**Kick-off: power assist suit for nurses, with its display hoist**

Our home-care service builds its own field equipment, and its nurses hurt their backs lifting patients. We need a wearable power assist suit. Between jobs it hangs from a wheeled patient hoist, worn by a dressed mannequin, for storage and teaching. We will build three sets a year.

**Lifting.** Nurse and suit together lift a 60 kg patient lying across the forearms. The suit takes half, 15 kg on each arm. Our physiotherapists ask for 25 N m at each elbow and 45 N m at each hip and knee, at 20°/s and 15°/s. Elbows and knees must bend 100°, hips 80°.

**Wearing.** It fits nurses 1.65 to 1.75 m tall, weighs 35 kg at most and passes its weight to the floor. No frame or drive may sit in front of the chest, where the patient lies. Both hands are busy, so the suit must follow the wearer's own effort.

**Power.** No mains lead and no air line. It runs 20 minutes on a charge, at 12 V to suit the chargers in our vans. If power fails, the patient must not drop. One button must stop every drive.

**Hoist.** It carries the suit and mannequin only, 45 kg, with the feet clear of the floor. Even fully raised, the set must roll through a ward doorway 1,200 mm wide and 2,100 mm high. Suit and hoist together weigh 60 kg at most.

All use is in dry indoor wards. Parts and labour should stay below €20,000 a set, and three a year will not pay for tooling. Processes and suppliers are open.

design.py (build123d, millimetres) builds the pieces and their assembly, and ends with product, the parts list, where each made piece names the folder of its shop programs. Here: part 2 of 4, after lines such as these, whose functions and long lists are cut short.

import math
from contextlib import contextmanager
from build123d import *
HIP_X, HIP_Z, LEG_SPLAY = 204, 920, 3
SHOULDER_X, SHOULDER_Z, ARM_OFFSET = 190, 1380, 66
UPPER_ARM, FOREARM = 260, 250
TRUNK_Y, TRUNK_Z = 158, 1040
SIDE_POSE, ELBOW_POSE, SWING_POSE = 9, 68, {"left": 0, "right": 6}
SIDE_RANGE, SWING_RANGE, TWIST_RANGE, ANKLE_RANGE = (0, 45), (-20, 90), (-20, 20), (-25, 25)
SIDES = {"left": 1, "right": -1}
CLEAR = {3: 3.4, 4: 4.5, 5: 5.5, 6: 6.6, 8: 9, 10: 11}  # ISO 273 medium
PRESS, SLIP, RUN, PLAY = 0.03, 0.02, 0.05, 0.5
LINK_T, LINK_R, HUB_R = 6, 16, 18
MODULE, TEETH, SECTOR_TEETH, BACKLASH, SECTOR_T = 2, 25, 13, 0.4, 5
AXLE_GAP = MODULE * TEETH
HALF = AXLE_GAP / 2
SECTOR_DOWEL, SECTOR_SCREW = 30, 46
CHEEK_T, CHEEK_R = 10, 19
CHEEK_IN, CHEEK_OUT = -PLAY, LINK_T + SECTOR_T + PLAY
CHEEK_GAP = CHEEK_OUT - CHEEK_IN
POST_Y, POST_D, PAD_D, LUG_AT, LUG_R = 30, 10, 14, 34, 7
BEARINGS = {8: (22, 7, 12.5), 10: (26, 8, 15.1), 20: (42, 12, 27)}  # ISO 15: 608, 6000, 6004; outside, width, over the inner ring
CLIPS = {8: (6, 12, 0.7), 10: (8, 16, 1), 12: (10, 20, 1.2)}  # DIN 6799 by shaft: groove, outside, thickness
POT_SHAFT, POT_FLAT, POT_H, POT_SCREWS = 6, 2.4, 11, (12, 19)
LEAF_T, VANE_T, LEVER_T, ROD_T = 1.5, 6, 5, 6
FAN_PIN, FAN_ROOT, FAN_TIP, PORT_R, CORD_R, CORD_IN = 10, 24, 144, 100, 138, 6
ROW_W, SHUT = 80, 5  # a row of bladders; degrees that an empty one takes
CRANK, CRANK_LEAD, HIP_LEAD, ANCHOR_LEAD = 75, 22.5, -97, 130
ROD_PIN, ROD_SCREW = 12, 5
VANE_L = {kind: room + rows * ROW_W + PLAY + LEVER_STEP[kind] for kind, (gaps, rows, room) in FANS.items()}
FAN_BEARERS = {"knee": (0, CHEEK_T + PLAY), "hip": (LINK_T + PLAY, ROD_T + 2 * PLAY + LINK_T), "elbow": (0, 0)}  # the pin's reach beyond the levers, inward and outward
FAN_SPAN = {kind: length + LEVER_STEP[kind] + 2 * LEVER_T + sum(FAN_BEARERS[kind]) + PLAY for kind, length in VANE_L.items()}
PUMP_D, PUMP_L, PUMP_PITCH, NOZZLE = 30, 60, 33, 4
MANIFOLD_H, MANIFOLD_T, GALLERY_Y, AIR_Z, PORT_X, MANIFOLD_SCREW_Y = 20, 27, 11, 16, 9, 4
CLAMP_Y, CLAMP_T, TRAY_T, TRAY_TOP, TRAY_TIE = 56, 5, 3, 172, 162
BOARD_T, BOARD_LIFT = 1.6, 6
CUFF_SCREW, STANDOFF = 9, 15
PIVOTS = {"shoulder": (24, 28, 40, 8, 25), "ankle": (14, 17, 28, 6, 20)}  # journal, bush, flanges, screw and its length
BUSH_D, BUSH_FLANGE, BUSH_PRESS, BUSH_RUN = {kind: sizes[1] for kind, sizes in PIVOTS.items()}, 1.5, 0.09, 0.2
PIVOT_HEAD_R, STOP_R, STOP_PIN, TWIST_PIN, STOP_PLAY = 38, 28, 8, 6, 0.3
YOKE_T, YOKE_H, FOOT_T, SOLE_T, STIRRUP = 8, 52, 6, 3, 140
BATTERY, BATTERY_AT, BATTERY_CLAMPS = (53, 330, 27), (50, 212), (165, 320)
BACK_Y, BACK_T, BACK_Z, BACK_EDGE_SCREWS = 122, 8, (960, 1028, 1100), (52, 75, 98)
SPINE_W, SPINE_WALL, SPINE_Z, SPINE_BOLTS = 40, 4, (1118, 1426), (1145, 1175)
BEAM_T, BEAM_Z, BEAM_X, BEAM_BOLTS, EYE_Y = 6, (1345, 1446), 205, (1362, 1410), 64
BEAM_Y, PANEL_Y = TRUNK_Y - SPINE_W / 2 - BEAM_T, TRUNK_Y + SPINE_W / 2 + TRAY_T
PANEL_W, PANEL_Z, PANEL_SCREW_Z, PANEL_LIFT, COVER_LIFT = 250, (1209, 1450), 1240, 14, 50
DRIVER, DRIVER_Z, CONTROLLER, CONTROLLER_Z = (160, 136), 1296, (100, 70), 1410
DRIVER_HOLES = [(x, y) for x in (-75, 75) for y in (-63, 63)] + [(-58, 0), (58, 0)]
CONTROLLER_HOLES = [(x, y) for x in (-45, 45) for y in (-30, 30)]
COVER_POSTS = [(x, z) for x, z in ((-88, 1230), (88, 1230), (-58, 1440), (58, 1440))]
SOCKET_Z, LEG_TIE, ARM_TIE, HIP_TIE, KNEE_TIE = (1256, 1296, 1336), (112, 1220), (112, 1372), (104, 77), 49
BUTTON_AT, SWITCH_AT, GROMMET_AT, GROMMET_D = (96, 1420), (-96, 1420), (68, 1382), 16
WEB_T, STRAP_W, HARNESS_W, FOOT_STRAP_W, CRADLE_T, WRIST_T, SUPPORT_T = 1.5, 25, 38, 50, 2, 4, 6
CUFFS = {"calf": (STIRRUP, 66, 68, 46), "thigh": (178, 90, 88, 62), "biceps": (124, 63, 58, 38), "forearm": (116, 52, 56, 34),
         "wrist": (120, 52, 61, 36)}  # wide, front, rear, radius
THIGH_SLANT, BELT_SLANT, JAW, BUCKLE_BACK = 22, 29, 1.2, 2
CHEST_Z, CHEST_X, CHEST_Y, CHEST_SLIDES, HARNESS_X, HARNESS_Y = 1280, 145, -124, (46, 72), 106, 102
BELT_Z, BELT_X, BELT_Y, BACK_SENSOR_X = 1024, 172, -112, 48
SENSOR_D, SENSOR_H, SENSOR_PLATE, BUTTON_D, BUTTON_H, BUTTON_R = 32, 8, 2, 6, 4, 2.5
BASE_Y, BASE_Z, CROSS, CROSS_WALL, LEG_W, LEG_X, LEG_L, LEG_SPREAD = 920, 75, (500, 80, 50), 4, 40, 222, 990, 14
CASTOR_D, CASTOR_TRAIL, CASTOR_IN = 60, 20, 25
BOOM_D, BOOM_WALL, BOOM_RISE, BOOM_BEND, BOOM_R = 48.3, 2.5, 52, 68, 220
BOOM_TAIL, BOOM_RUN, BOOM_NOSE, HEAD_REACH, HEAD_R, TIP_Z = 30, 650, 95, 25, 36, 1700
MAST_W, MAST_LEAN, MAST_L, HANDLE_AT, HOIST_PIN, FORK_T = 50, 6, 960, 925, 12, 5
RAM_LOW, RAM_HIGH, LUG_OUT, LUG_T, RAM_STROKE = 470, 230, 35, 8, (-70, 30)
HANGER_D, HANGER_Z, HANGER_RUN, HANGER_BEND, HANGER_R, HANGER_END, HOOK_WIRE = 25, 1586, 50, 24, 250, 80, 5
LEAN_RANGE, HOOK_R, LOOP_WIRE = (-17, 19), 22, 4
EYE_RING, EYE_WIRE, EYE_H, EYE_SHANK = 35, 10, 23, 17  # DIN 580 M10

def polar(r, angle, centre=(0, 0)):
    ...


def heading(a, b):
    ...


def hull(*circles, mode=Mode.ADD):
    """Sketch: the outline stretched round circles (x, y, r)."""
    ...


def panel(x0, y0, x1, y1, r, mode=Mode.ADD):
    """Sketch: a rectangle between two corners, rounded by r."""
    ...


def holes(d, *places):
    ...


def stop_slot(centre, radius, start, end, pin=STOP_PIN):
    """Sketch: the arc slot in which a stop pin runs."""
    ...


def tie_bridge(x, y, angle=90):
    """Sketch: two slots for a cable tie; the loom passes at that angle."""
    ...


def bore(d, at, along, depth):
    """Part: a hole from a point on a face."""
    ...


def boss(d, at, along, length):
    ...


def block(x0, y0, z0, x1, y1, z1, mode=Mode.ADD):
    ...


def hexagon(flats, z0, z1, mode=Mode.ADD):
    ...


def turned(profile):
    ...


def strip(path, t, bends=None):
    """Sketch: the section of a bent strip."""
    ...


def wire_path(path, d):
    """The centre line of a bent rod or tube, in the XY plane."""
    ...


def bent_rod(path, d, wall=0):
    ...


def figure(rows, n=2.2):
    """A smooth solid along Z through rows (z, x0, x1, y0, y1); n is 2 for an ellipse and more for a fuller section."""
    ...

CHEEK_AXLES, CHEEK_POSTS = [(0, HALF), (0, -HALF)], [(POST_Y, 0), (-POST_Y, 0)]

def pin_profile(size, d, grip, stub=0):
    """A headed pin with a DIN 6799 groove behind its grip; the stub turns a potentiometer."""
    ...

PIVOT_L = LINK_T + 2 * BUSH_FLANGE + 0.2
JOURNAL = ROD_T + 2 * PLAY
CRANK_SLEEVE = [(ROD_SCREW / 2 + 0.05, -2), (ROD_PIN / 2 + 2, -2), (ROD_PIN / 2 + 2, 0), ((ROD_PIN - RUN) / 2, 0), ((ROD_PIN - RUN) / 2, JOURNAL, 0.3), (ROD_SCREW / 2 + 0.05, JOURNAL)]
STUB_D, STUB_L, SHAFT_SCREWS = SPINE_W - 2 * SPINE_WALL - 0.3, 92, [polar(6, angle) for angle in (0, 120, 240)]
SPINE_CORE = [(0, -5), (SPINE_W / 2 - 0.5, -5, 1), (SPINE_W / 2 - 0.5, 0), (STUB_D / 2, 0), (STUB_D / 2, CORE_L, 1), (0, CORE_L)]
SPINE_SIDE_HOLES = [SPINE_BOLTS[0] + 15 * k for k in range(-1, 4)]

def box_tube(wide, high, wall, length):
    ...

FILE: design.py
def make_spine():
    low, half = SPINE_Z[0], SPINE_W / 2
    with BuildPart() as piece:
        add(box_tube(SPINE_W, SPINE_W, SPINE_WALL, SPINE_Z[1] - low))
        for z in SPINE_SIDE_HOLES:
            bore(CLEAR[6], (-half, 0, z - low), (1, 0, 0), SPINE_W)
        for z in BEAM_BOLTS:
            bore(CLEAR[6], (0, -half, z - low), (0, 1, 0), SPINE_W)
        for x in (-CUFF_SCREW, CUFF_SCREW):
            bore(4, (x, -half, CHEST_Z - low), (0, 1, 0), SPINE_WALL)
        bore(4, (0, half, PANEL_SCREW_Z - low), (0, -1, 0), SPINE_WALL)
    return piece.part


def make_spine_core():
    """Fills the tube where the beam's bolts squeeze it; z runs down from the spine's top."""
    with BuildPart() as piece:
        add(turned(SPINE_CORE))
        for z in BEAM_BOLTS:
            bore(CLEAR[6], (0, -STUB_D, SPINE_Z[1] - z), (0, 1, 0), 2 * STUB_D)
    return piece.part


BEAM_TOP = BEAM_Z[1] - SHOULDER_Z
BEAM_PATH = [(BEAM_Y + BEAM_T / 2, BEAM_Z[0] - SHOULDER_Z), (BEAM_Y + BEAM_T / 2, BEAM_TOP - BEAM_T / 2, 10), (EYE_Y - 16, BEAM_TOP - BEAM_T / 2)]


def make_shoulder_beam():
    """An angle whose top flange reaches over the shoulders to the hanging eyes. Drawn with x to the rear and y up."""
    with BuildPart() as piece:
        with BuildSketch():
            strip(BEAM_PATH, BEAM_T)
        extrude(amount=BEAM_X + 10, both=True)
        with BuildSketch(Plane((0, BEAM_TOP, 0), x_dir=(0, 0, 1), z_dir=(0, 1, 0))):
            panel(32 - SHOULDER_X, 0, SHOULDER_X - 32, HARNESS_Y - 12, 18)
            panel(-80, 0, 80, HARNESS_Y + 6, 16)
        extrude(amount=-BEAM_T, mode=Mode.SUBTRACT)
        with BuildSketch(Plane((BEAM_Y, 0, 0), x_dir=(0, 0, -1), z_dir=(1, 0, 0))):
            panel(-BEAM_X, -100, BEAM_X, 100, 0)
            hull((-SHOULDER_X, 0, 23), (SHOULDER_X, 0, 23))
            stop_slot((SHOULDER_X, 0), STOP_R, 180 + SIDE_RANGE[0], 180 + SIDE_RANGE[1])
            stop_slot((-SHOULDER_X, 0), STOP_R, -SIDE_RANGE[1], -SIDE_RANGE[0])
            holes(BUSH_D["shoulder"], (SHOULDER_X, 0), (-SHOULDER_X, 0))
            holes(CLEAR[6], *((0, z - SHOULDER_Z) for z in BEAM_BOLTS))
            holes(34, *((x, 0) for x in (-120, -62, 62, 120)))
        extrude(amount=BEAM_X, both=True, mode=Mode.INTERSECT)
        for s in (1, -1):
            bore(CLEAR[10], (EYE_Y, BEAM_TOP, s * SHOULDER_X), (0, -1, 0), BEAM_T)
            for off in (-CUFF_SCREW, CUFF_SCREW):
                bore(4, (HARNESS_Y, BEAM_TOP, s * HARNESS_X + off), (0, -1, 0), BEAM_T)
    return piece.part


def make_back_panel():
    """Carries boards, stop button and main switch behind the spine."""
    at = lambda places, z0=0: [(x, z + z0 - DRIVER_Z) for x, z in places]
    with BuildPart() as piece:
        with BuildSketch():
            panel(-PANEL_W / 2, PANEL_Z[0] - DRIVER_Z, PANEL_W / 2, PANEL_Z[1] - DRIVER_Z, 12)
            holes(CLEAR[6], *at([(0, z) for z in BEAM_BOLTS]))
            holes(CLEAR[4], *at([(0, PANEL_SCREW_Z)]))
            holes(3, *DRIVER_HOLES, *at(CONTROLLER_HOLES, CONTROLLER_Z), *at(COVER_POSTS))
            holes(16.2, *at([(-BUTTON_AT[0], BUTTON_AT[1])]))  # IEC 60947-5-1 panel hole
            holes(12.2, *at([(-SWITCH_AT[0], SWITCH_AT[1])]))
            for s in (1, -1):
                holes(GROMMET_D, (s * GROMMET_AT[0], GROMMET_AT[1] - DRIVER_Z))
                tie_bridge(s * LEG_TIE[0], LEG_TIE[1] - DRIVER_Z)
                tie_bridge(s * ARM_TIE[0], ARM_TIE[1] - DRIVER_Z, 90 - 30 * s)
        extrude(amount=TRAY_T)
    return piece.part


def make_board_cover():
    posts = [(x, z - DRIVER_Z) for x, z in COVER_POSTS]
    with BuildPart() as piece:
        with BuildSketch():
            hull(*((*p, 8) for p in posts), *((s * 76, DRIVER[1] / 2, 8) for s in (1, -1)))
            holes(CLEAR[3], *posts)
        extrude(amount=TRAY_T)
    return piece.part


# ================================================================ straps, cradles and muscle sensors
def loop_path(left, right, front, rear, r, gap=2):
    """A strap's middle line, open by gap at the front."""
    middle = (left + right) / 2
    return [(middle + gap / 2, front), (right, front, r), (right, rear, r), (left, rear, r), (left, front, r), (middle - gap / 2, front)]


def cuff_path(kind):
    wide, front, rear, r = CUFFS[kind]
    return loop_path(WEB_T / 2 - wide, -WEB_T / 2, -front, rear, r)


def cradle_path(kind, whole, t=CRADLE_T):
    """Inside its strap, from the link round the back of the limb."""
    wide, _, rear, r = CUFFS[kind]
    side, back = -WEB_T - t / 2, rear - (WEB_T + t) / 2
    far = [(-wide - side, back, r - t), (-wide - side, whole)] if whole is not None else [(-wide / 2 - 20, back)]
    return [(side, -15), (side, back, r - t), *far]


CRADLES = {"calf": cradle_path("calf", -15), "thigh": cradle_path("thigh", None), "biceps": cradle_path("biceps", None), "forearm": cradle_path("wrist", 8, WRIST_T)}


def band(path, t, width, screws=(), slant=(0, 0)):
    """A rolled strip, slanted about x or y; screws are (place, direction) of its M4 holes."""
    with BuildPart() as piece:
        if any(slant):
            slab = Box(900, 900, width, rotation=(*slant, 0), mode=Mode.PRIVATE)
            walls = [Face.extrude(edge.moved(Pos(0, 0, -200)), (0, 0, 400)) for edge in wire_path(path, t).edges()]
            thicken([(wall & slab).faces()[0] for wall in walls], amount=t / 2, both=True)
        else:
            with BuildSketch():
                strip(path, t)
            extrude(amount=width / 2, both=True)
        for at, along in screws:
            bore(CLEAR[4], Vector(at) - Vector(along) * 5, along, 10)
    return piece.part


def cuff_screws(*sides):
    return [((x, y, 0), (1, 0, 0)) for x in sides for y in (-CUFF_SCREW, CUFF_SCREW)]


def make_calf_strap():
    return band(cuff_path("calf"), WEB_T, STRAP_W, cuff_screws(0, -STIRRUP))


def make_calf_cradle():
    return band(CRADLES["calf"], CRADLE_T, STRAP_W, cuff_screws(0, -STIRRUP))


def make_left_thigh_strap():
    return band(cuff_path("thigh"), WEB_T, STRAP_W, cuff_screws(0), (0, -THIGH_SLANT))


def make_right_thigh_strap():
    return mirror(make_left_thigh_strap(), Plane.XY)


def make_left_thigh_cradle():
    return band(CRADLES["thigh"], CRADLE_T, 40, cuff_screws(0), (0, -THIGH_SLANT))


def make_right_thigh_cradle():
    return mirror(make_left_thigh_cradle(), Plane.XY)


def make_biceps_strap():
    return band(cuff_path("biceps"), WEB_T, STRAP_W, cuff_screws(0))


def make_biceps_cradle():
    return band(CRADLES["biceps"], CRADLE_T, STRAP_W, cuff_screws(0))


def make_forearm_strap():
    return band(cuff_path("forearm"), WEB_T, STRAP_W, cuff_screws(0))


def make_forearm_cradle():
    wide, _, rear, _ = CUFFS["wrist"]
    with BuildPart() as piece:
        add(band(CRADLES["forearm"], WRIST_T, 34, cuff_screws(-WEB_T)))
        for x in (-12, 12):
            bore(3, (x - wide / 2, rear, 0), (0, -1, 0), 6)
    return piece.part


SPINE_FRONT = TRUNK_Y - SPINE_W / 2
CHEST_PATH = loop_path(-CHEST_X, CHEST_X, CHEST_Y, SPINE_FRONT - WEB_T / 2, 30, 44)
BELT_PATH = loop_path(-BELT_X, BELT_X, BELT_Y - BACK_Y, -WEB_T / 2, 105, 44)
SHOULDER_PATH = [(HARNESS_Y + 16, BEAM_TOP + WEB_T / 2), (70, BEAM_TOP + WEB_T / 2, 40), (-62, 48, 60), (CHEST_Y - WEB_T, -38, 60), (CHEST_Y - WEB_T, CHEST_Z - SHOULDER_Z - HARNESS_W / 2)]
FOOT_STRAP_PATH = [(1, -WEB_T / 2), (51, -WEB_T / 2, 2), (51, 82, 44), (-51, 82, 44), (-51, -WEB_T / 2, 2), (-1, -WEB_T / 2)]


def make_chest_strap():
    return band(CHEST_PATH, WEB_T, HARNESS_W, [((x, SPINE_FRONT, 0), (0, 1, 0)) for x in (-CUFF_SCREW, CUFF_SCREW)])


def make_hip_belt():
    return band(BELT_PATH, WEB_T, STRAP_W, [((x, 0, 0), (0, 1, 0)) for x in (-CUFF_SCREW, CUFF_SCREW)], (BELT_SLANT, 0))


def make_shoulder_strap():
    return band(SHOULDER_PATH, WEB_T, HARNESS_W, [((HARNESS_Y, BEAM_TOP, z), (0, 1, 0)) for z in (-CUFF_SCREW, CUFF_SCREW)])


def make_foot_strap():
    return band(FOOT_STRAP_PATH, WEB_T, FOOT_STRAP_W)


def make_strap_plate():
    with BuildPart() as piece:
        with BuildSketch():
            RectangleRounded(30, 20, 3)
            holes(CLEAR[4], (-CUFF_SCREW, 0), (CUFF_SCREW, 0))
        extrude(amount=CRADLE_T)
    return piece.part


def sensor_plate(x):
    """A disc with a window for a pressure transducer."""
    with BuildPart() as piece:
        with BuildSketch():
            Circle(SENSOR_D / 2)
            holes(BUTTON_D + 0.1, (x, 0))
        extrude(amount=SENSOR_PLATE)
    return piece.part


def make_sensor_base():
    return sensor_plate(10)


def make_sensor_disc():
    return sensor_plate(0)


def make_sensor_button():
    with BuildPart() as piece:
        with BuildSketch():
            Circle(BUTTON_D / 2)
        extrude(amount=BUTTON_H)
        fillet(piece.edges().sort_by(Axis.Z)[-1], BUTTON_R)
    return piece.part


# ================================================================ hoist
BOOM_CORNER = (BOOM_RUN + BOOM_R * math.tan(math.radians(BOOM_BEND / 2)), 0)
BOOM_END = polar(BOOM_CORNER[0] - BOOM_RUN + BOOM_NOSE, BOOM_BEND, BOOM_CORNER)
BOOM_TIP = polar(HEAD_REACH, BOOM_BEND, BOOM_END)
BOOM_PATH = [(-BOOM_TAIL, 0), (*BOOM_CORNER, BOOM_R - BOOM_D / 2), BOOM_END]
BOOM_PIVOT = polar(-math.hypot(*BOOM_TIP), 180 - BOOM_RISE + heading((0, 0), BOOM_TIP), (EYE_Y, TIP_Z))
MAST_FOOT = (BASE_Y, BASE_Z + CROSS[2])
FORK_PIN = polar(math.dist(MAST_FOOT, BOOM_PIVOT), heading(MAST_FOOT, BOOM_PIVOT) - MAST_LEAN, (0, -MAST_L))
HANGER_CORNER = (HANGER_RUN + HANGER_R * math.tan(math.radians(HANGER_BEND / 2)), 0)
HANGER_TIP = polar(HANGER_CORNER[0] - HANGER_RUN + HANGER_END, -HANGER_BEND, HANGER_CORNER)
HANGER_PATH = [(1, 0), (*HANGER_CORNER, HANGER_R - HANGER_D / 2), HANGER_TIP]
HOOK_HOLE = (SHOULDER_X, (HANGER_CORNER[0] - SHOULDER_X) * math.tan(math.radians(HANGER_BEND)))
HOOK_Z = BEAM_Z[1] + EYE_H + EYE_RING / 2
HOOK_DROP = HANGER_Z + HOOK_HOLE[1] - HOOK_Z
LOOP_ROOT = (HANGER_D + LOOP_WIRE) / 2
SLING_LOOP_PATH = [(-22, LOOP_ROOT), (4, LOOP_ROOT, 8), (26, 46, 12), (68, -10, 16), (26, -36, 12), (4, -LOOP_ROOT, 8), (-22, -LOOP_ROOT)]
HANDLE_PATH = [(-190, 130), (-190, 0, 50), (190, 0, 50), (190, 130)]
HOOD_PATH = [(-HEAD_REACH, HEAD_R - 3), (HEAD_R - 3, HEAD_R - 3, HEAD_R - 4), (HEAD_R - 3, -6)]
HOIST_JOURNAL = HOIST_PIN - 0.25
BOOM_PIN = pin_profile(HOIST_PIN, HOIST_JOURNAL, MAST_W + 2 * FORK_T + 0.3)
RAM_PIN = pin_profile(HOIST_PIN, HOIST_JOURNAL, 24.3)


def make_cross_member():
    with BuildPart() as piece:
        add(box_tube(CROSS[1], CROSS[2], CROSS_WALL, CROSS[0]))
        for z in (CASTOR_IN, CROSS[0] - CASTOR_IN):
            bore(10.5, (0, -CROSS[2], z), (0, 1, 0), 2 * CROSS[2])
    return piece.part


def make_hoist_leg():
    with BuildPart() as piece:
        with Locations((0, 0, -LEG_W)):
            add(box_tube(LEG_W, LEG_W, 2, LEG_L + LEG_W))
        split(bisect_by=Plane.XY.rotated((0, -LEG_SPREAD, 0)))
        bore(10.5, (0, -LEG_W, LEG_L - CASTOR_IN), (0, 1, 0), 2 * LEG_W)
    return piece.part


def make_mast():
    with BuildPart() as piece:
        with Locations((0, 0, -MAST_W)):
            add(box_tube(MAST_W, MAST_W, 3, MAST_L + MAST_W))
        split(bisect_by=Plane.XY.rotated((-MAST_LEAN, 0, 0)))
    return piece.part


def make_mast_fork():
    with BuildPart() as piece:
        with BuildSketch():
            hull((-12, -70, 6), (12, -70, 6), (*FORK_PIN, 24))
            holes(HOIST_PIN, FORK_PIN)
        extrude(amount=FORK_T)
    return piece.part


def make_ram_lug():
    with BuildPart() as piece:
        with BuildSketch():
            hull((-32, 0, 4), (32, 0, 4), (0, LUG_OUT, 15))
            panel(-40, -5, 40, 0, 0, Mode.SUBTRACT)
            holes(HOIST_PIN, (0, LUG_OUT))
        extrude(amount=LUG_T)
    return piece.part


def make_push_handle():
    return bent_rod(HANDLE_PATH, HANGER_D, 2)


def make_boom():
    with BuildPart() as piece:
        add(bent_rod(BOOM_PATH, BOOM_D, BOOM_WALL))
        bore(HOIST_PIN, (0, 0, -BOOM_D), (0, 0, 1), 2 * BOOM_D)
    return piece.part


def make_head_plate():
    with BuildPart() as piece:
        with BuildSketch():
            hull((0, 0, HEAD_R), (-75, 0, 14))
            holes(HOIST_PIN, (0, 0))
        extrude(amount=FORK_T)
    return piece.part


def make_head_hood():
    return band(HOOD_PATH, 2, BOOM_D)


STEM_DROP = TIP_Z - HANGER_Z
HANGER_STEM = [(0, -15), (23.5, -15, 1), (23.5, 78, 2), (18, 78), (18, STEM_DROP + 18, 2), (0, STEM_DROP + 18)]


def make_hanger_stem():
    with BuildPart() as piece:
        add(turned(HANGER_STEM))
        bore(HOIST_PIN, (-30, 0, 0), (1, 0, 0), 60)
        bore(HANGER_D, (-30, 0, STEM_DROP), (1, 0, 0), 60)
    return piece.part


def make_hanger_arm():
    with BuildPart() as piece:
        add(bent_rod(HANGER_PATH, HANGER_D, 2))
        bore(HOOK_WIRE + 0.2, (*HOOK_HOLE, -HANGER_D), (0, 0, 1), 2 * HANGER_D)
    return piece.part


def make_sling_loop():
    return bent_rod(SLING_LOOP_PATH, LOOP_WIRE)


def make_boom_pin():
    return turned(BOOM_PIN)


def make_ram_pin():
    return turned(RAM_PIN)


# ================================================================ bought parts
BUTTON_HEADS = {3: (5.7, 1.65, 2), 4: (7.6, 2.2, 2.5), 5: (9.5, 2.75, 3), 6: (10.5, 3.3, 4), 8: (14, 4.4, 5)}  # ISO 7380: head, height, key
NUTS = {5: (8, 4.7, 6.2), 6: (10, 5.2, 7), 10: (16, 8.4, 11.4)}  # ISO 7040: flats, hexagon, height


def make_screw(d, length):
    head, high, key = BUTTON_HEADS[d]
    with BuildPart() as piece:
        add(turned([(0, -length), (d / 2, -length), (d / 2, 0), (head / 2, 0), (head / 2, high / 4), (key * 0.7, high), (0, high)]))
        hexagon(key, high / 3, high, Mode.SUBTRACT)
    return piece.part


def make_nut(d):
    flats, high, total = NUTS[d]
    with BuildPart() as piece:
        hexagon(flats, 0, high)
        boss(flats - 0.6, (0, 0, 0), (0, 0, 1), total)
        bore(d, (0, 0, 0), (0, 0, 1), total)
    return piece.part


def make_tube(inside, outside, length):
    return turned([(inside / 2, 0), (outside / 2, 0), (outside / 2, length), (inside / 2, length)])


def make_inner_ring(size):
    return make_tube(size, BEARINGS[size][2], BEARINGS[size][1])


def make_outer_ring(size):
    return make_tube(BEARINGS[size][2] + 0.6, *BEARINGS[size][:2])


def make_dowel(d, length):
    return turned([(0, 0), (d / 2, 0, 0.6), (d / 2, length, 0.6), (0, length)])


def make_clip(size):
    groove, outside, thick = CLIPS[size]
    with BuildPart() as piece:
        with BuildSketch():
            Circle(outside / 2)
            holes(groove, (0, 0))
            panel(0, -0.43 * groove, outside, 0.43 * groove, 0, Mode.SUBTRACT)
        extrude(amount=thick)
    return piece.part


def make_pump_seal():
    with BuildPart() as piece:
        Torus((NOZZLE + 1.5) / 2, 1.5 / 2)
    return piece.part


def make_potentiometer():
    across, along = POT_SCREWS
    with BuildPart() as piece:
        with BuildSketch():
            hull((0, 0, 15), (along, across, 4), (along, -across, 4))
            holes(CLEAR[3], (along, across), (along, -across))
        extrude(amount=2)
        boss(28, (0, 0, 0), (0, 0, 1), POT_H)
        bore(22, (0, 0, 0), (0, 0, 1), 6.3)
        bore(10.2, (0, 0, 0), (0, 0, 1), POT_H)
    return piece.part


def make_potentiometer_rotor():
    with BuildPart() as piece:
        with BuildSketch(Plane.XY.offset(5.2)):
            Circle(5)
            holes(POT_SHAFT, (0, 0))
            panel(POT_FLAT, -2.5, 3.5, 2.5, 0)
        extrude(amount=POT_H - 5.2)
        with Locations((0, 0, 5.2)):
            add(make_tube(9, 20, 1))
    return piece.part


def make_pump():
    """Nozzle down: ported cap, diaphragm case, motor."""
    r = PUMP_D / 2
    return turned([(0, 4), (1.2, 4), (1.2, -6), (NOZZLE / 2, -6, 0.3), (NOZZLE / 2, 0), (r, 0, 1), (r, 22), (r - 1, 22), (r - 1, 24), (r, 24), (r, PUMP_L, 1.5), (0, PUMP_L)])


def fitting(flats, profile, passage=2.5):
    """An M5 stud and hexagon under a turned body."""
    with BuildPart() as piece:
        add(turned([(0, -4), (2.5, -4), (2.5, 3), *profile]))
        hexagon(flats, 0, 3)
        if passage:
            bore(passage, (0, 0, -4), (0, 0, 1), 4)
    return piece.part


def make_exhaust_valve():
    with BuildPart() as piece:
        add(fitting(8, [(3, 3), (3, 5), (0, 5)]))
        block(-7, -8, 5, 7, 8, 25)
        boss(3, (0, 0, 25), (0, 0, 1), 3)
    return piece.part


def make_pressure_sensor():
    return fitting(10, [(4.5, 3), (4.5, 20, 1), (0, 20)])


def make_relief_valve():
    return fitting(8, [(3.8, 3), (3.8, 15, 1), (0, 15)])


def make_bleed_valve():
    return fitting(8, [(2, 3), (2, 9), (5, 9), (5, 14, 0.5), (0, 14)])


def make_port_plug():
    return fitting(8, [(0, 3)], 0)


def make_hose_barb():
    with BuildPart() as piece:
        add(fitting(8, [(1.8, 3), (1.8, 7), (2.2, 7), (1.6, 10), (0, 10)]))
        bore(2.5, (0, 0, 0), (0, 0, 1), 10)
    return piece.part


def make_hose_elbow():
    with BuildPart() as piece:
        add(fitting(8, [(3.5, 3), (3.5, 11, 1), (0, 11)]))
        boss(3.8, (0, 0, 7), (1, 0, 0), 11)
        bore(2.5, (0, 0, 0), (0, 0, 1), 8.5)
        bore(2.3, (0, 0, 7), (1, 0, 0), 11)
    return piece.part


def make_battery():
    with BuildPart() as piece:
        with BuildSketch(Plane.XZ):
            panel(-BATTERY[0] / 2, 0, BATTERY[0] / 2, BATTERY[2], 12)
        extrude(amount=BATTERY[1] / 2, both=True)
    return piece.part


def make_standoff(length):
    with BuildPart() as piece:
        hexagon(5.5, 0, length)
        boss(3, (0, 0, 0), (0, 0, -1), 4)
        bore(3, (0, 0, length), (0, 0, -1), 8)
    return piece.part


def make_stop_button():
    return turned([(0, -26), (7, -26), (7, -10), (8, -10), (8, 0), (11, 0), (11, 8), (7, 8), (7, 12), (15, 12), (15, 21, 3), (0, 21)])


def make_main_switch():
    return turned([(0, -24), (5.5, -24), (5.5, -10), (6, -10), (6, 0), (9, 0), (9, 4, 1), (5, 4), (5, 10, 1), (0, 10)])


def make_grommet():
    r = GROMMET_D / 2
    return turned([(r - 2, -2), (r - 0.5, -2), (r + 0.8, 0), (r, 0), (r, TRAY_T), (r + 2.5, TRAY_T), (r + 2.5, TRAY_T + 2, 1), (r - 2, TRAY_T + 2, 1)])


def make_panel_nut(d):
    with BuildPart() as piece:
        hexagon(d + 3, 0, 3)
        bore(d, (0, 0, 0), (0, 0, 1), 3)
    return piece.part


def make_eye_bolt():
    with BuildPart() as piece:
        add(turned([(0, -EYE_SHANK), (5, -EYE_SHANK), (5, 0), (12.5, 0), (12.5, 3), (8, 8), (0, 8)]))
        with Locations((0, 0, EYE_H)):
            Torus(EYE_RING / 2, EYE_WIRE / 2, rotation=(90, 0, 0))
    return piece.part


def make_hanging_loop():
    with BuildPart() as piece:
        with BuildSketch(mode=Mode.PRIVATE) as course:
            hull((9 - HOOK_R, -9, 9), (HOOK_R - 9, -9, 9), (0, -HOOK_DROP, (EYE_WIRE + HOOK_WIRE) / 2 - 0.3))
        with BuildSketch(Plane.YZ):
            Circle(HOOK_WIRE / 2)
        sweep(path=course.wire())
    return piece.part


def make_sensor_cushion():
    gap = SENSOR_H - 2 * SENSOR_PLATE
    with BuildPart() as piece:
        with BuildSketch(Plane.XZ):
            hull((6.5, gap / 2, gap / 2), (13.5, gap / 2, gap / 2))
        revolve(axis=Axis.Z)
    return piece.part


def make_buckle(width):
    """Side-release buckle, shut; the webbing's ends lie in its two mouths."""
    with BuildPart() as piece:
        with BuildSketch(Plane.XY.offset(-BUCKLE_BACK)):
            RectangleRounded(60, width + 8, 5)
            holes(16, (0, width / 2 + 8), (0, -width / 2 - 8))
        extrude(amount=10)
        for x in (-31, 22):
            block(x, -width / 2, -JAW / 2, x + 9, width / 2, JAW / 2, Mode.SUBTRACT)
    return piece.part


def make_cam_buckle():
    with BuildPart() as piece:
        with BuildSketch(Plane.XY.offset(-BUCKLE_BACK)):
            RectangleRounded(40, STRAP_W + 6, 3)
        extrude(amount=6)
        block(-15, -STRAP_W / 2, 3, 17, STRAP_W / 2, 5.5)
        block(-21, -STRAP_W / 2, -JAW / 2, 21, STRAP_W / 2, JAW / 2, Mode.SUBTRACT)
    return piece.part


def make_strap_slide():
    with BuildPart() as piece:
        with BuildSketch(Plane.XY.offset(-BUCKLE_BACK)):
            RectangleRounded(22, HARNESS_W + 7, 2)
            Rectangle(14, HARNESS_W, mode=Mode.SUBTRACT)
        extrude(amount=5)
        block(-12, -HARNESS_W / 2, -JAW / 2, 12, HARNESS_W / 2, JAW / 2, Mode.SUBTRACT)
    return piece.part


def make_castor_fork(stem, brake):
    axle = CASTOR_D / 2 - BASE_Z
    with BuildPart() as piece:
        with BuildSketch(Plane.YZ):
            hull((-14, -11, 3), (16, -11, 3), (CASTOR_TRAIL, axle, 9))
        extrude(amount=15, both=True)
        block(-12, -40, -BASE_Z, 12, 60, -12, Mode.SUBTRACT)
        boss(46, (0, 0, 0), (0, 0, -1), 11)
        if brake:
            block(-11, 0, -11, 11, CASTOR_TRAIL + CASTOR_D / 2 + 8, -7)
        boss(10, (0, 0, 0), (0, 0, 1), stem)
        boss(8, (-17, CASTOR_TRAIL, axle), (1, 0, 0), 34)
    return piece.part


def make_castor_wheel():
    return turned([(4.05, -11.5), (CASTOR_D / 2, -11.5, 4), (CASTOR_D / 2, 11.5, 4), (4.05, 11.5)])


def make_tube_plug(wide, high, wall):
    with BuildPart() as piece:
        with BuildSketch():
            RectangleRounded(wide, high, wall)
        extrude(amount=5)
        with BuildSketch():
            RectangleRounded(wide - 2 * wall, high - 2 * wall, 2)
            Rectangle(wide - 2 * wall - 4, high - 2 * wall - 4, mode=Mode.SUBTRACT)
        extrude(amount=-12)
    return piece.part


def make_handle_grip():
    r = HANGER_D / 2 - 0.4
    return turned([(0, 0), (r, 0), (r, -65), (16, -65), (16, 4, 2), (0, 4)])


def make_round_plug(d, wall):
    r = d / 2 - wall
    return turned([(0, 0), (r - 2, 0), (r - 2, -10), (r, -10), (r, 0), (d / 2 - 0.2, 0), (d / 2 - 0.2, 4, 2), (0, 4)])


def make_hanger_pad():
    end = polar((SHOULDER_X - 14 - HANGER_CORNER[0]) / math.cos(math.radians(HANGER_BEND)), -HANGER_BEND, HANGER_CORNER)
    return bent_rod([(18, 0), (*HANGER_CORNER, HANGER_R - 21), end], 42, 21 - HANGER_D / 2)


def clevis():
    block(-12, -13, -13, 12, 13, 30)
    block(-LUG_T / 2 - 0.3, -14, -14, LUG_T / 2 + 0.3, 14, 24, Mode.SUBTRACT)
    bore(HOIST_PIN, (-12, 0, 0), (1, 0, 0), 24)


def make_ram_cylinder(length):
    """Hand-pumped hydraulic ram with its pump and lever."""
    piston = length - 330
    with BuildPart() as piece:
        clevis()
        add(turned([(0, 30), (22, 30, 3), (22, piston + 60, 3), (10.05, piston + 60), (10.05, piston + 20 + RAM_STROKE[1]),
                    (15.05, piston + 20 + RAM_STROKE[1]), (15.05, piston + RAM_STROKE[0]), (0, piston + RAM_STROKE[0])]))
        block(-48, -12, 60, -15, 12, 130)
        boss(12, (-38, 0, 125), (-0.2, 0, 1), 280)
    return piece.part


def make_ram_piston():
    with BuildPart() as piece:
        clevis()
        add(turned([(0, 30), (10, 30), (10, 310), (15, 310), (15, 330), (0, 330)]))
    return piece.part


# ================================================================ the dressed mannequin: rows are z, x0, x1, y0, y1
TORSO_ROWS = [(1086, -166, 166, -128, 104), (1160, -158, 158, -126, 106), (1250, -143, 143, -121, 118), (1305, -143, 143, -121, 122), (1345, -145, 145, -110, 118),
              (1390, -148, 148, -82, 100), (1415, -140, 140, -66, 88), (1432, -84, 84, -62, 88), (1448, -72, 72, -58, 90), (1490, -62, 62, -44, 84)]
PELVIS_ROWS = [(740, -14, 14, -20, 30), (775, -62, 62, -60, 68), (820, -132, 132, -92, 100), (870, -166, 166, -108, 112), (905, -170, 170, -111, 113),
               (922, -182, 182, -130, 113), (980, -177, 177, -132, 112), (1040, -172, 172, -130, 112), (1086, -166, 166, -128, 104)]
LEG_ROWS = [(-755, -136, -6, -72, 66), (-670, -134, -8, -66, 64), (-590, -133, -9, -64, 64), (-533, -132, -10, -63, 63), (-480, -139, -15, -68, 62), (-420, -149, -17, -71, 62),
            (-340, -163, -14, -78, 72), (-250, -171, -12, -78, 79), (-180, -180, -12, -80, 84), (-110, -194, -16, -92, 94), (-50, -194, -26, -92, 94), (10, -188, -40, -78, 80)]
LEG_SEAMS = {"hip": (-165, 0), "thigh": (-320, -165), "knee": (-505, -320), "calf": (-755, -505)}
CROTCH_Z, GROIN_SLOPE, FOLDS, CLOTH_T, ELBOW_FOLD = 745, 43, ("hip", "knee", "elbow"), 2, 75
ANKLE_ROWS = [(-20, -30, 30, -41, 41), (20, -31, 31, -36, 38), (75, -36, 36, -38, 42)]
SHOE_ROWS = [(0, -44, 44, -154, 70), (14, -48, 48, -160, 74), (34, -47, 47, -154, 73), (50, -44, 44, -128, 70), (64, -40, 40, -92, 66), (76, -36, 36, -52, 60)]
SLEEVE_ROWS = [(ELBOW_FOLD - UPPER_ARM, -48, 52, -51, 51), (-110, -49, 51, -54, 54),
               (-20, -50, 50, -58, 58), (20, -46, 40, -50, 50), (42, -22, 12, -20, 20)]
CUFF_ROWS = [(-245, -40, 40, -40, 40), (-228, -49, 49, -50, 47), (-170, -50, 50, -52, 48), (-110, -50, 49, -50, 49), (-ELBOW_FOLD, -54, 47, -51, 50)]
GLOVE_ROWS = [(-128, -12, 12, -34, 36), (-110, -20, 20, -42, 42), (-70, -34, 34, -48, 42), (-30, -40, 40, -42, 40), (0, -40, 40, -38, 38), (12, -30, 30, -30, 30)]
FINGERS = [(-27, 72), (-9, 82), (9, 76), (27, 60)]  # place across the hand, length
CAP_ROWS = [(0, -100, 100, -108, 108), (45, -97, 97, -106, 100), (85, -80, 80, -98, 72), (108, -48, 48, -72, 32), (116, -10, 10, -30, -8)]
CAP_AT, WRIST_DROOP = (0, 14, 1456), {"left": 36, "right": 26}


def make_mannequin_torso():
    with BuildPart() as piece:
        add(figure(TORSO_ROWS, 2.8))
    return piece.part


def groin(hand):
    return Plane((0, 0, CROTCH_Z), z_dir=Vector(0, 0, 1).rotate(Axis.Y, -hand * GROIN_SLOPE))


def make_mannequin_pelvis():
    with BuildPart() as piece:
        add(figure(PELVIS_ROWS, 2.6))
        for hand in SIDES.values():
            split(bisect_by=groin(hand))
    return piece.part


def make_mannequin_limb(rows, hand=1):
    with BuildPart() as piece:
        add(figure([(z, *sorted((hand * x0, hand * x1)), y0, y1) for z, x0, x1, y0, y1 in rows]))
    return piece.part


def make_mannequin_leg(part, hand):
    """Thigh and calf are firm; at hip and knee only the cloth spans the joint."""
    low, high = LEG_SEAMS[part]
    with BuildPart() as piece:
        add(make_mannequin_limb(LEG_ROWS, hand))
        block(-250, -150, low, 250, 150, high, Mode.INTERSECT)
        if part in FOLDS:
            add(make_mannequin_limb([(z, x0 + CLOTH_T, x1 - CLOTH_T, y0 + CLOTH_T, y1 - CLOTH_T) for z, x0, x1, y0, y1 in LEG_ROWS], hand), mode=Mode.SUBTRACT)
        if part == "hip":
            split(bisect_by=Plane((Pos(hand * HIP_X, 0, HIP_Z) * Rot(0, -hand * LEG_SPLAY, 0)).inverse() * groin(hand).location), keep=Keep.BOTTOM)
    return piece.part


def make_mannequin_elbow():
    corner = (0, HALF - HALF / math.cos(math.radians(ELBOW_POSE / 2)))
    return bent_rod([(0, ELBOW_FOLD), (*corner, 55), polar(ELBOW_FOLD - corner[1], -90 - ELBOW_POSE, corner)], 98, CLOTH_T)


def make_shoe():
    with BuildPart() as piece:
        add(figure(SHOE_ROWS, 2.7))
        with BuildSketch(Plane.XY.offset(48)):
            Ellipse(31, 42)
        extrude(amount=40, mode=Mode.SUBTRACT)
    return piece.part


def make_glove():
    with BuildPart() as piece:
        add(figure(GLOVE_ROWS))
        for root, way, length in [((0, y, -112), (0, -y / 250, -1), length) for y, length in FINGERS] + [((0, -30, -62), (0, -0.42, -1), 74)]:
            with BuildPart() as finger:
                with BuildSketch(Plane(root, z_dir=way)):
                    Circle(10)
                extrude(amount=length)
                fillet(finger.edges().filter_by(GeomType.CIRCLE).sort_by(Axis.Z)[0], 8)
    return piece.part


def make_cap():
    with BuildPart() as piece:
        add(figure(CAP_ROWS))
        with BuildSketch(Plane((0, -80, 9), x_dir=(1, 0, 0), z_dir=(0, -0.25, 1))):
            hull((-44, -52, 40), (44, -52, 40), (-78, 14, 10), (78, 14, 10))
        extrude(amount=-4)
        with Locations(-Vector(CAP_AT)):
            add(make_mannequin_torso(), mode=Mode.SUBTRACT)
    return piece.part


# ================================================================ the list of pieces
DURAL, SHEET, ALLOY = "aluminium 7075-T6", "aluminium 5052-H32", "aluminium 6061-T6"
STAINLESS, STEEL, ACETAL = "stainless steel 303", "mild steel S235", "acetal (POM)"
YELLOW, WHITE, BLACK, ENAMEL = "#d9a514 fabric", "#e9e5dc fabric", "#17171a fabric", "#f2f0ec paint"
MADE = [
    (DURAL, "aluminium", "Elbow cheek, Hip cheek, Knee cheek, Hip plate, Thigh link, Knee link, Length slider, Ankle link, Shank stay, Shoulder link, Upper arm link, "
                         "Forearm link, Elbow vane, Hip vane, Lower knee vane, Upper knee vane, Vane arm, Vane crank, Hip crank, Elbow rod, Hip rod, Knee rod, "
                         "Hip anchor, Elbow bracket, Back plate, Trunk housing, Trunk shaft, Twist stop, Arm pump clamp, Leg pump clamp, Waist tray, Shank tray, Battery plate"),
    (SHEET, "aluminium", "Foot plate, Shoulder yoke, Left fan bracket, Right fan bracket, Battery clamp, Shoulder beam, Back panel, "
                         "Calf cradle, Left thigh cradle, Right thigh cradle, Biceps cradle"),
    (ALLOY, "aluminium", "Wide fan plate A, Wide fan plate B, Narrow fan plate A, Narrow fan plate B, Narrow fan plate C"),
    (SHEET, "black anodised aluminium", "Forearm cradle, Strap plate"),
    (ALLOY, "aluminium", "Spine, Spine core, Tray spacer, Anchor post, Arm manifold, Leg manifold"),
    ("wear steel 450 HB", "blackened steel", "Elbow sector, Hip sector, Knee sector"),
    ("phosphor bronze", "bronze", "Crank sleeve"),
    (STAINLESS, "stainless steel", "Elbow axle, Leg axle, Elbow sensing axle, Leg sensing axle, Elbow axle spacer, Leg axle spacer, Stop post, Rest post, "
                                   "Shoulder sleeve, Ankle sleeve, Elbow fan pin, Hip fan pin, Knee fan pin, Boom pin, Ram pin"),
    (ACETAL, "white plastic", "Shoulder bush, Ankle bush"),
    ("ABS", "black plastic", "Sensor base, Sensor disc, Sensor button"),
    (ACETAL, "#e3d8bf plastic", "Forearm support"),
    ("acrylic", "clear", "Board cover"),
    ("rubber NR", "black rubber", "Toe sole, Heel sole"),
    ("fabric", YELLOW, "Calf strap, Left thigh strap, Right thigh strap, Forearm strap, Foot strap"),
    ("fabric", WHITE, "Chest strap, Hip belt, Shoulder strap"),
    ("fabric", BLACK, "Biceps strap"),
    ("FR4", "green plastic", "Joint board, Driver board, Controller board"),
    (STEEL, ENAMEL, "Cross member, Hoist leg, Mast, Mast fork, Ram lug, Push handle, Boom, Head plate, Head hood, Hanger arm, Sling loop"),
    (STEEL, "#38383b paint", "Hanger stem"),
]
PIECES = {name: {"folder": name.lower().replace(" ", "_"), "material": material, "finish": finish} for material, finish, names in MADE for name in names.split(", ")}
SHAPES = {name: globals()["make_" + piece["folder"]] for name, piece in PIECES.items()}


def buy(name, sold_as, maker, *sizes, **facts):
    PIECES[name], SHAPES[name] = {"bought": sold_as, **facts}, lambda: maker(*sizes)
    return name


def thread(male, d, pitch, z0, z1):
    return {"male": male, "d": d, "pitch": pitch, "from": [0, 0, z0], "to": [0, 0, z1]}


STUD_M5 = [thread(True, 5, 0.8, 0, -4)]
POT = "hollow-shaft potentiometer 10 kOhm, 6 mm D bore"
RAM = "hand-pumped hydraulic lift actuator 8 kN, stroke 100, with check and lowering valve"
MANNEQUIN = "display mannequin 1.70 m with torque hinges, in track suit, gloves, shoes and cap"
buy("Potentiometer", POT, make_potentiometer, material="PBT-GF30", finish="#27346e plastic", grams=12)
buy("Potentiometer rotor", POT, make_potentiometer_rotor, material=ACETAL, finish="white plastic", grams=1)
buy("Air pump", "rolling diaphragm air pump with DC motor 12 V 6 W, 6 l/min, 90 kPa, non-return flaps", make_pump, material="steel DC01", finish="zinc steel", grams=85)
buy("Pump sleeve", "double-sided adhesive foam tape 1.5 x 20, one turn", make_tube, PUMP_D, PUMP_PITCH, 20, material="foam", finish="black rubber", grams=1)
buy("Stop pad", "polyurethane tube 14 x 10, cut 12 long", make_tube, POST_D, PAD_D, CHEEK_GAP, material="TPU", finish="black rubber", grams=1)
buy("Pump seal", "ORING 4x1.5", make_pump_seal)
buy("Exhaust valve", "solenoid air valve 2/2 normally closed 12 V 1.5 W, M5", make_exhaust_valve, material="steel DC01", finish="#2c3470 plastic", grams=22, threads=STUD_M5)
buy("Pressure sensor", "pressure sensor 0 to 100 kPa, 3.3 V, M5, with lead", make_pressure_sensor, material=STAINLESS, finish="stainless steel", grams=6, threads=STUD_M5)
for name, sold_as, maker, grams in (("Relief valve", "relief valve 60 kPa, M5", make_relief_valve, 5), ("Bleed valve", "manual bleed valve, M5", make_bleed_valve, 5),
                                    ("Port plug", "blanking plug M5 with gasket", make_port_plug, 2), ("Hose barb", "barb fitting M5 for 3 mm bore, with gasket", make_hose_barb, 2),
                                    ("Hose elbow", "swivel barb elbow M5 for 3 mm bore, with gasket", make_hose_elbow, 4)):
    buy(name, sold_as, maker, material="brass C360", finish="brass", grams=grams, threads=STUD_M5)
buy("Battery", "NiCd stick pack 12 V 3 Ah, ten C cells, with XT30 socket and 10 A resettable fuse", make_battery, material="PVC", finish="#1b1b1e plastic", grams=880)
buy("Board spacer", "nylon spacer 3.2 x 6 x 6", make_tube, 3.2, 6, BOARD_LIFT, material="PA6", finish="white plastic", grams=0.2)
buy("Panel spacer", "nylon spacer 3.2 x 6 x 14", make_tube, 3.2, 6, PANEL_LIFT, material="PA6", finish="white plastic", grams=0.4)
for name, length in (("Cover post", COVER_LIFT), ("Clamp post", 2 * AIR_Z)):
    buy(name, f"hexagon standoff M3 x {length}, male and female, stud 4", make_standoff, length, material="brass C360", finish="brass", grams=length / 5,
        threads=[thread(True, 3, 0.5, 0, -4), thread(False, 3, 0.5, length, length - 8)])
buy("Stop button", "latching emergency stop switch 16 mm, 1 NC, 24 V 3 A", make_stop_button, material="PA6", finish="#c4201c plastic", grams=25, threads=[thread(True, 16, 1, 0, -10)])
buy("Main switch", "latching push switch 12 mm, 12 V 10 A", make_main_switch, material="PA6", finish="black plastic", grams=12, threads=[thread(True, 12, 1, 0, -10)])
for d in (12, 16):
    buy(f"Panel nut M{d}", f"panel nut M{d} x 1", make_panel_nut, d, material="brass C360", finish="nickel", grams=2, threads=[thread(False, d, 1, 0, 3)])
buy("Grommet", "push-in rubber grommet 12 x 16 for a 3 mm panel", make_grommet, material="rubber", finish="black rubber", grams=1)
buy("Hanging eye", "eye bolt DIN 580 M10", make_eye_bolt, material="steel C45", finish="zinc steel", grams=100, threads=[thread(True, 10, 1.5, 0, -EYE_SHANK)])
buy("Hanging loop", "braided polyester cord 5 mm, 5 kN, tied to a loop", make_hanging_loop, material="fabric", finish="#4a4644 fabric", grams=4)
buy("Sensor cushion", "sealed ring air cushion 31 x 4", make_sensor_cushion, material="rubber", finish="black rubber", grams=0.6)
buy("Transducer", "miniature pressure transducer 6 x 2, 3.3 V, amplified, with lead", lambda: turned([(0, 0), (3, 0), (3, SENSOR_PLATE), (0, SENSOR_PLATE)]),
    material=STAINLESS, finish="stainless steel", grams=0.3)
buy("Chest buckle", "side-release buckle clip 38, with toothed jaws", make_buckle, HARNESS_W, material=ACETAL, finish="black plastic", grams=18)
buy("Belt buckle", "side-release buckle clip 30, with toothed jaws", make_buckle, 30, material=ACETAL, finish="black plastic", grams=13)
buy("Cam buckle", "nylon cam buckle clip 25, 700 N", make_cam_buckle, material="PA6", finish="#e9e5dc plastic", grams=8)
buy("Strap slide", "webbing adjuster clip 38", make_strap_slide, material=ACETAL, finish="black plastic", grams=3)
for end, tube, brake in (("Front", LEG_W, False), ("Rear", CROSS[2], True)):
    sold_as = f"swivel castor 60{' with brake' * brake}, stem M10 x {tube + 12}"
    buy(f"{end} castor", sold_as, make_castor_fork, tube + 12, brake, material="steel DC01", finish="zinc steel", grams=220,
        threads=[thread(True, 10, 1.5, tube - 10, tube + 12)])
    buy(f"{end} castor wheel", sold_as, make_castor_wheel, material="PA6", finish="#55555a plastic", grams=70)
for name, section in (("Leg plug", (LEG_W, LEG_W, 2)), ("Cross member plug", (*CROSS[1:], CROSS_WALL)), ("Mast plug", (MAST_W, MAST_W, 3))):
    buy(name, "ribbed tube plug {} x {} x {}".format(*section), make_tube_plug, *section, material="LDPE", finish="black plastic", grams=12)
for name, section, grams in (("Boom plug", (BOOM_D, BOOM_WALL), 10), ("Hanger plug", (HANGER_D, 2), 3)):
    buy(name, "ribbed tube plug {} x {}".format(*section), make_round_plug, *section, material="LDPE", finish="black plastic", grams=grams)
buy("Handle grip", "rubber grip 25 x 65", make_handle_grip, material="rubber", finish="black rubber", grams=25)
buy("Hanger pad", "slit foam tube 25 x 42", make_hanger_pad, material="foam", finish="#38383b rubber", grams=20)

for name, maker, sizes, finish, grams in (
        ("Mannequin torso", make_mannequin_torso, (), BLACK, 2200), ("Mannequin pelvis", make_mannequin_pelvis, (), BLACK, 1500),
        *((f"Mannequin {side} {part}", make_mannequin_leg, (part, hand), BLACK, 320) for side, hand in SIDES.items() for part in LEG_SEAMS),
        ("Mannequin left arm", make_mannequin_limb, (SLEEVE_ROWS,), BLACK, 300), ("Mannequin right arm", make_mannequin_limb, (SLEEVE_ROWS, -1), BLACK, 300),
        ("Mannequin elbow", make_mannequin_elbow, (), BLACK, 100),
        ("Mannequin forearm", make_mannequin_limb, (CUFF_ROWS,), BLACK, 200), ("Mannequin ankle", make_mannequin_limb, (ANKLE_ROWS,), "#c9a27e plastic", 80),
        ("Mannequin glove", make_glove, (), "#ecebe8 fabric", 120), ("Mannequin shoe", make_shoe, (), WHITE, 350), ("Mannequin cap", make_cap, (), "#4f9bdc fabric", 80)):
    buy(name, MANNEQUIN, maker, *sizes, material="fabric" if name.endswith(FOLDS) else "foam", finish=finish, grams=grams, prop=True)

# ================================================================ placing
PLACES, BODIES, JOINS, JOINTS, STOPS, LOOPS, COUPLES, SLINGS, CORDS, DRIVES, TOOLS, FLOWS = {}, {"stand": []}, [], [], [], [], [], [], [], [], [], []
ORDER, FRAMES, NAMED, SQUEEZES = [[]], {}, {}, []


class Frame:
    """A place in which u runs toward the hand's side, so that left and right limbs take the same sizes."""

    def __init__(self, place=Location(), hand=1):
        self.place, self.hand = place, hand

    def to(self, u=0, y=0, z=0, turn=0, lean=0):
        return Frame(self.place * Pos(self.hand * u, y, z) * Rot(0, -self.hand * lean, 0) * Rot(turn, 0, 0), self.hand)

    def at(self, u=0, y=0, z=0):
        return (self.place * Pos(self.hand * u, y, z)).position

    def way(self, u=0, y=0, z=0):
        return (self.at(u, y, z) - self.at()).normalized()

    def set(self, at, z=(0, 0, 1), x=None):
        x = x or ((0, 1, 0) if z[0] else (1, 0, 0))
        return Plane(self.at(*at), x_dir=self.way(*x), z_dir=self.way(*z)).location

    def pin(self, u, place=(0, 0), out=1, angle=0):
        """For a round piece whose z runs along u."""
        return self.set((u, *place), (out, 0, 0), (0, *polar(1, angle)))

    def flat(self, u, t, place=(0, 0), angle=0, over=False):
        """For a plate drawn in y and z, lying from u to u + t."""
        out = -self.hand if over else self.hand
        return self.pin(u if out > 0 else u + t, place, out, angle)

    def cuff(self, z):
        return self.set((0, 0, z), (0, 0, self.hand))


WORLD = Frame()


def put(piece, place, body, way=None, travel=60, **step):
    """Places a copy and enters it in the order of assembly; way 1 or -1 is along its own z."""
    PLACES.setdefault(piece, []).append(place)
    name = f"{piece}-{len(PLACES[piece])}"
    BODIES.setdefault(body, []).append(name)
    if isinstance(way, int):
        way = Frame(place).way(z=way)
    if way is not None:
        ORDER[-1].append({"put": [name], "from": way, "travel": travel, **step})
    elif step or not ORDER[-1]:
        ORDER[-1].append({"put": [name], **step})
    else:
        ORDER[-1][-1]["put"].append(name)
    return name


@contextmanager
def group(name, way, travel=150):
    ORDER.append([])
    yield
    steps = ORDER.pop()
    ORDER[-1] += [{"group": name, "steps": steps}, {"put": ["@" + name], "from": way, "travel": travel}]


def join(kind, one, *others):
    JOINS.extend([one, other, kind] for other in others)
    return one


def screws(d, length, places, body):
    piece = buy(f"Screw M{d}x{length}", f"ISO7380 M{d}x{length}", make_screw, d, length)
    return [put(piece, place, body, None if k else 1, length + 10) for k, place in enumerate(places)]


def nuts(d, places, body):
    piece = buy(f"Lock nut M{d}", f"ISO7040 M{d}", make_nut, d)
    return [put(piece, place, body, None if k else 1, 20) for k, place in enumerate(places)]


def dowel(d, length, place, body, seat):
    return join("press", put(buy(f"Dowel {d}x{length}", f"ISO2338 {d}x{length}", make_dowel, d, length), place, body, 1, 25), seat)


def clip(size, place, body):
    return put(buy(f"E clip {CLIPS[size][0]}", f"DIN6799 {CLIPS[size][0]}", make_clip, size), place, body, Frame(place).way(-1), 14)


def bearing(size, place, housing, outer_body, inner_body):
    number = {8: 608, 10: 6000, 20: 6004}[size]
    join("press", put(buy(f"Bearing {number} outer", f"BEARING {number}", make_outer_ring, size), place, outer_body, 1, 25), housing)
    return put(buy(f"Bearing {number} inner", f"BEARING {number}", make_inner_ring, size), place, inner_body)


def hinge(name, on, moves, frame, place=(0, 0), sense=1, **more):
    """A hinge across the limb; sense 1 swings what hangs below it to the rear."""
    JOINTS.append({"name": name, "type": "hinge", "on": on, "moves": moves, "at": frame.at(3, *place), "axis": frame.way(sense * frame.hand), **more})
    return name


def worn_range(name, limits, pose, pin, slotted, *wearer):
    """A joint that follows the wearer between the ends of an arc slot."""
    STOPS.extend({"joint": name, "at": end - pose, "between": [pin, slotted]} for end in limits)
    return {"range": [end - pose for end in limits], "holds_by": [f"Mannequin {part}" for part in wearer]}


def bushes(kind, frame, u, plate, body):
    for at, out in ((u, 1), (u + LINK_T, -1)):
        join("press", put(f"{kind.title()} bush", frame.pin(at, out=out), body, -1, 15), plate)


def sleeve(kind, frame, u, out, body):
    """The journal of a passive joint, screwed to the face at u."""
    d, length = PIVOTS[kind][3:]
    put(f"{kind.title()} sleeve", frame.pin(u + out * PIVOT_L, out=-out), body, -1, 25)
    screws(d, length, [frame.pin(u + out * (length - d), out=out)], body)


def geared(kind, frame, way, link, body):
    """The sector on a link that leaves the joint upward (1) or downward (-1)."""
    name = put(f"{kind.title()} sector", frame.flat(LINK_T, SECTOR_T, (0, way * HALF), 90 - 90 * way), body, frame.way(1), 30)
    dowel(5, 10, frame.pin(PLAY, (0, way * (HALF + SECTOR_DOWEL))), body, link)
    screws(5, 10, [frame.pin(LINK_T + SECTOR_T, (0, way * (HALF + SECTOR_SCREW)))], body)
    return link, name, body


def double_axle(side, kind, frame, bent, upper, lower, sense):
    """Cheeks, bearings, axles, stops and potentiometer between two geared links."""
    name, size, size_name = f"{side} {kind}", *((8, "Elbow") if kind == "elbow" else (10, "Leg"))
    body, width = f"{name} cheeks", BEARINGS[size][1]
    mid = FRAMES[body] = frame.to(z=HALF, turn=sense * bent / 2).to(z=-HALF)
    inside, outside, rings = CHEEK_IN - CHEEK_T, CHEEK_OUT + CHEEK_T, {}
    for out, face, link_face in ((-1, CHEEK_IN, 0), (1, CHEEK_OUT, LINK_T + SECTOR_T)):
        for place, (_, _, link_body) in zip(CHEEK_AXLES, (upper, lower)):
            put(f"{size_name} axle spacer", mid.pin(link_face, place, out), link_body, 1, 12)
        for k, place in enumerate(CHEEK_POSTS * (out > 0)):
            with group(f"{name} stop {k + 1}", mid.way(1), 30):
                put("Stop post", mid.pin(CHEEK_IN, place), body)
                put("Stop pad", mid.pin(CHEEK_IN, place), body, 1, 20)
        with group(f"{name} {'outer' if out > 0 else 'inner'} cheek", mid.way(out), 25):
            plate = put(f"{kind.title()} cheek", mid.pin(face, out=out), body)
            for place, (_, _, link_body) in zip(CHEEK_AXLES, (upper, lower)):
                rings.setdefault(place, []).append(bearing(size, mid.pin(face + out * (CHEEK_T - width), place, out), plate, body, link_body))
    screws(5, 40, [mid.pin(inside, place, -1) for place in CHEEK_POSTS], body)
    nuts(5, [mid.pin(outside, place) for place in CHEEK_POSTS], body)
    for piece, place, (link, _, link_body) in zip(("sensing axle", "axle"), CHEEK_AXLES, (upper, lower)):
        join("press", put(f"{size_name} {piece}", mid.pin(inside, place), link_body, -1, 48), link, *rings[place])
        clip(size, mid.pin(outside, place), link_body)
    pot = mid.pin(outside, CHEEK_AXLES[0], angle=-90)
    NAMED[f"{name} pot"], NAMED[body] = put("Potentiometer", pot, body, 1, 25), plate
    put("Potentiometer rotor", mid.pin(outside, CHEEK_AXLES[0]), upper[2])
    screws(3, 8, [pot * Pos(POT_SCREWS[1], way * POT_SCREWS[0], 2) for way in (1, -1)], body)
    first = hinge(f"{name} upper axle", upper[2], body, mid, CHEEK_AXLES[0], sense)
    second = hinge(f"{name} lower axle", body, lower[2], mid, CHEEK_AXLES[1], sense)
    COUPLES.append({"follows": second, "drive": first, "ratio": 1, "between": [lower[1], upper[1]], "planet": True})


def crank_angle(fan, pin, rod_length):
    """Where a rod from that pin holds the fan's crank."""
    span = math.dist(fan, pin)
    return heading(fan, pin) + math.degrees(math.acos((CRANK ** 2 + span ** 2 - rod_length ** 2) / (2 * CRANK * span)))


def link_pin(crank, bent):
    return polar(crank[0], crank[1] - bent, polar(AXLE_GAP, -90 - bent / 2, (0, HALF)))


def fan_range(fan_at, crank, rod_length, limits, pose):
    """The fan's turn from the pose to each end of its joint's range."""
    angle = lambda bent: crank_angle(fan_at, link_pin(crank, bent), rod_length)
    return [round((angle(pose) - angle(end) + 180) % 360 - 180, 1) for end in limits]


def push_rod(name, piece, frame, u, link_end, crank_end):
    """A rod at u between two screwed-on sleeves; each end is (place, body, the way into its plate)."""
    put(piece, frame.flat(u, ROD_T, link_end[0], heading(link_end[0], crank_end[0])), name, frame.way(0, *polar(1, heading(link_end[0], crank_end[0]) + (90 if "upper" in name else -90))), 120)
    for place, body, into in (link_end, crank_end):
        shoulder = u + ROD_T / 2 - into * JOURNAL / 2
        put("Crank sleeve", frame.pin(shoulder, place, into), body, -1, 16)
        screws(ROD_SCREW, 14, [frame.pin(shoulder + into * CRANK_SLEEVE[0][1], place, -into)], body)
    hinge(name, link_end[1], name, frame.to(u), link_end[0])
    LOOPS.append({"between": [name, crank_end[1]], "at": frame.at(u + 3, *crank_end[0]), "axis": frame.way(1)})


def flatten(bags, walls, fittings, filled):
    """As a fan shuts, each bladder is pressed flat between its two plates."""
    layers = [[wall, bag] for wall, bag in zip(walls, bags)] + [[walls[-1], *fittings]]
    for k, bag in enumerate(bags):
        SQUEEZES.extend([bag, other] for layer in layers[k + 2:k + 1 + int(filled / SHUT)] for other in layer)


def fan_pin(kind, frame, body):
    """Puts the pin and its inner clip, and gives the place of the outer clip."""
    inner = -VANE_L[kind] - LEVER_T - FAN_BEARERS[kind][0] - PLAY / 2
    put(f"{kind.title()} fan pin", frame.pin(inner), body, 1, FAN_SPAN[kind] + 20)
    clip(FAN_PIN, frame.pin(inner, out=-1, angle=90), body)
    return frame.pin(inner + FAN_SPAN[kind], angle=90)
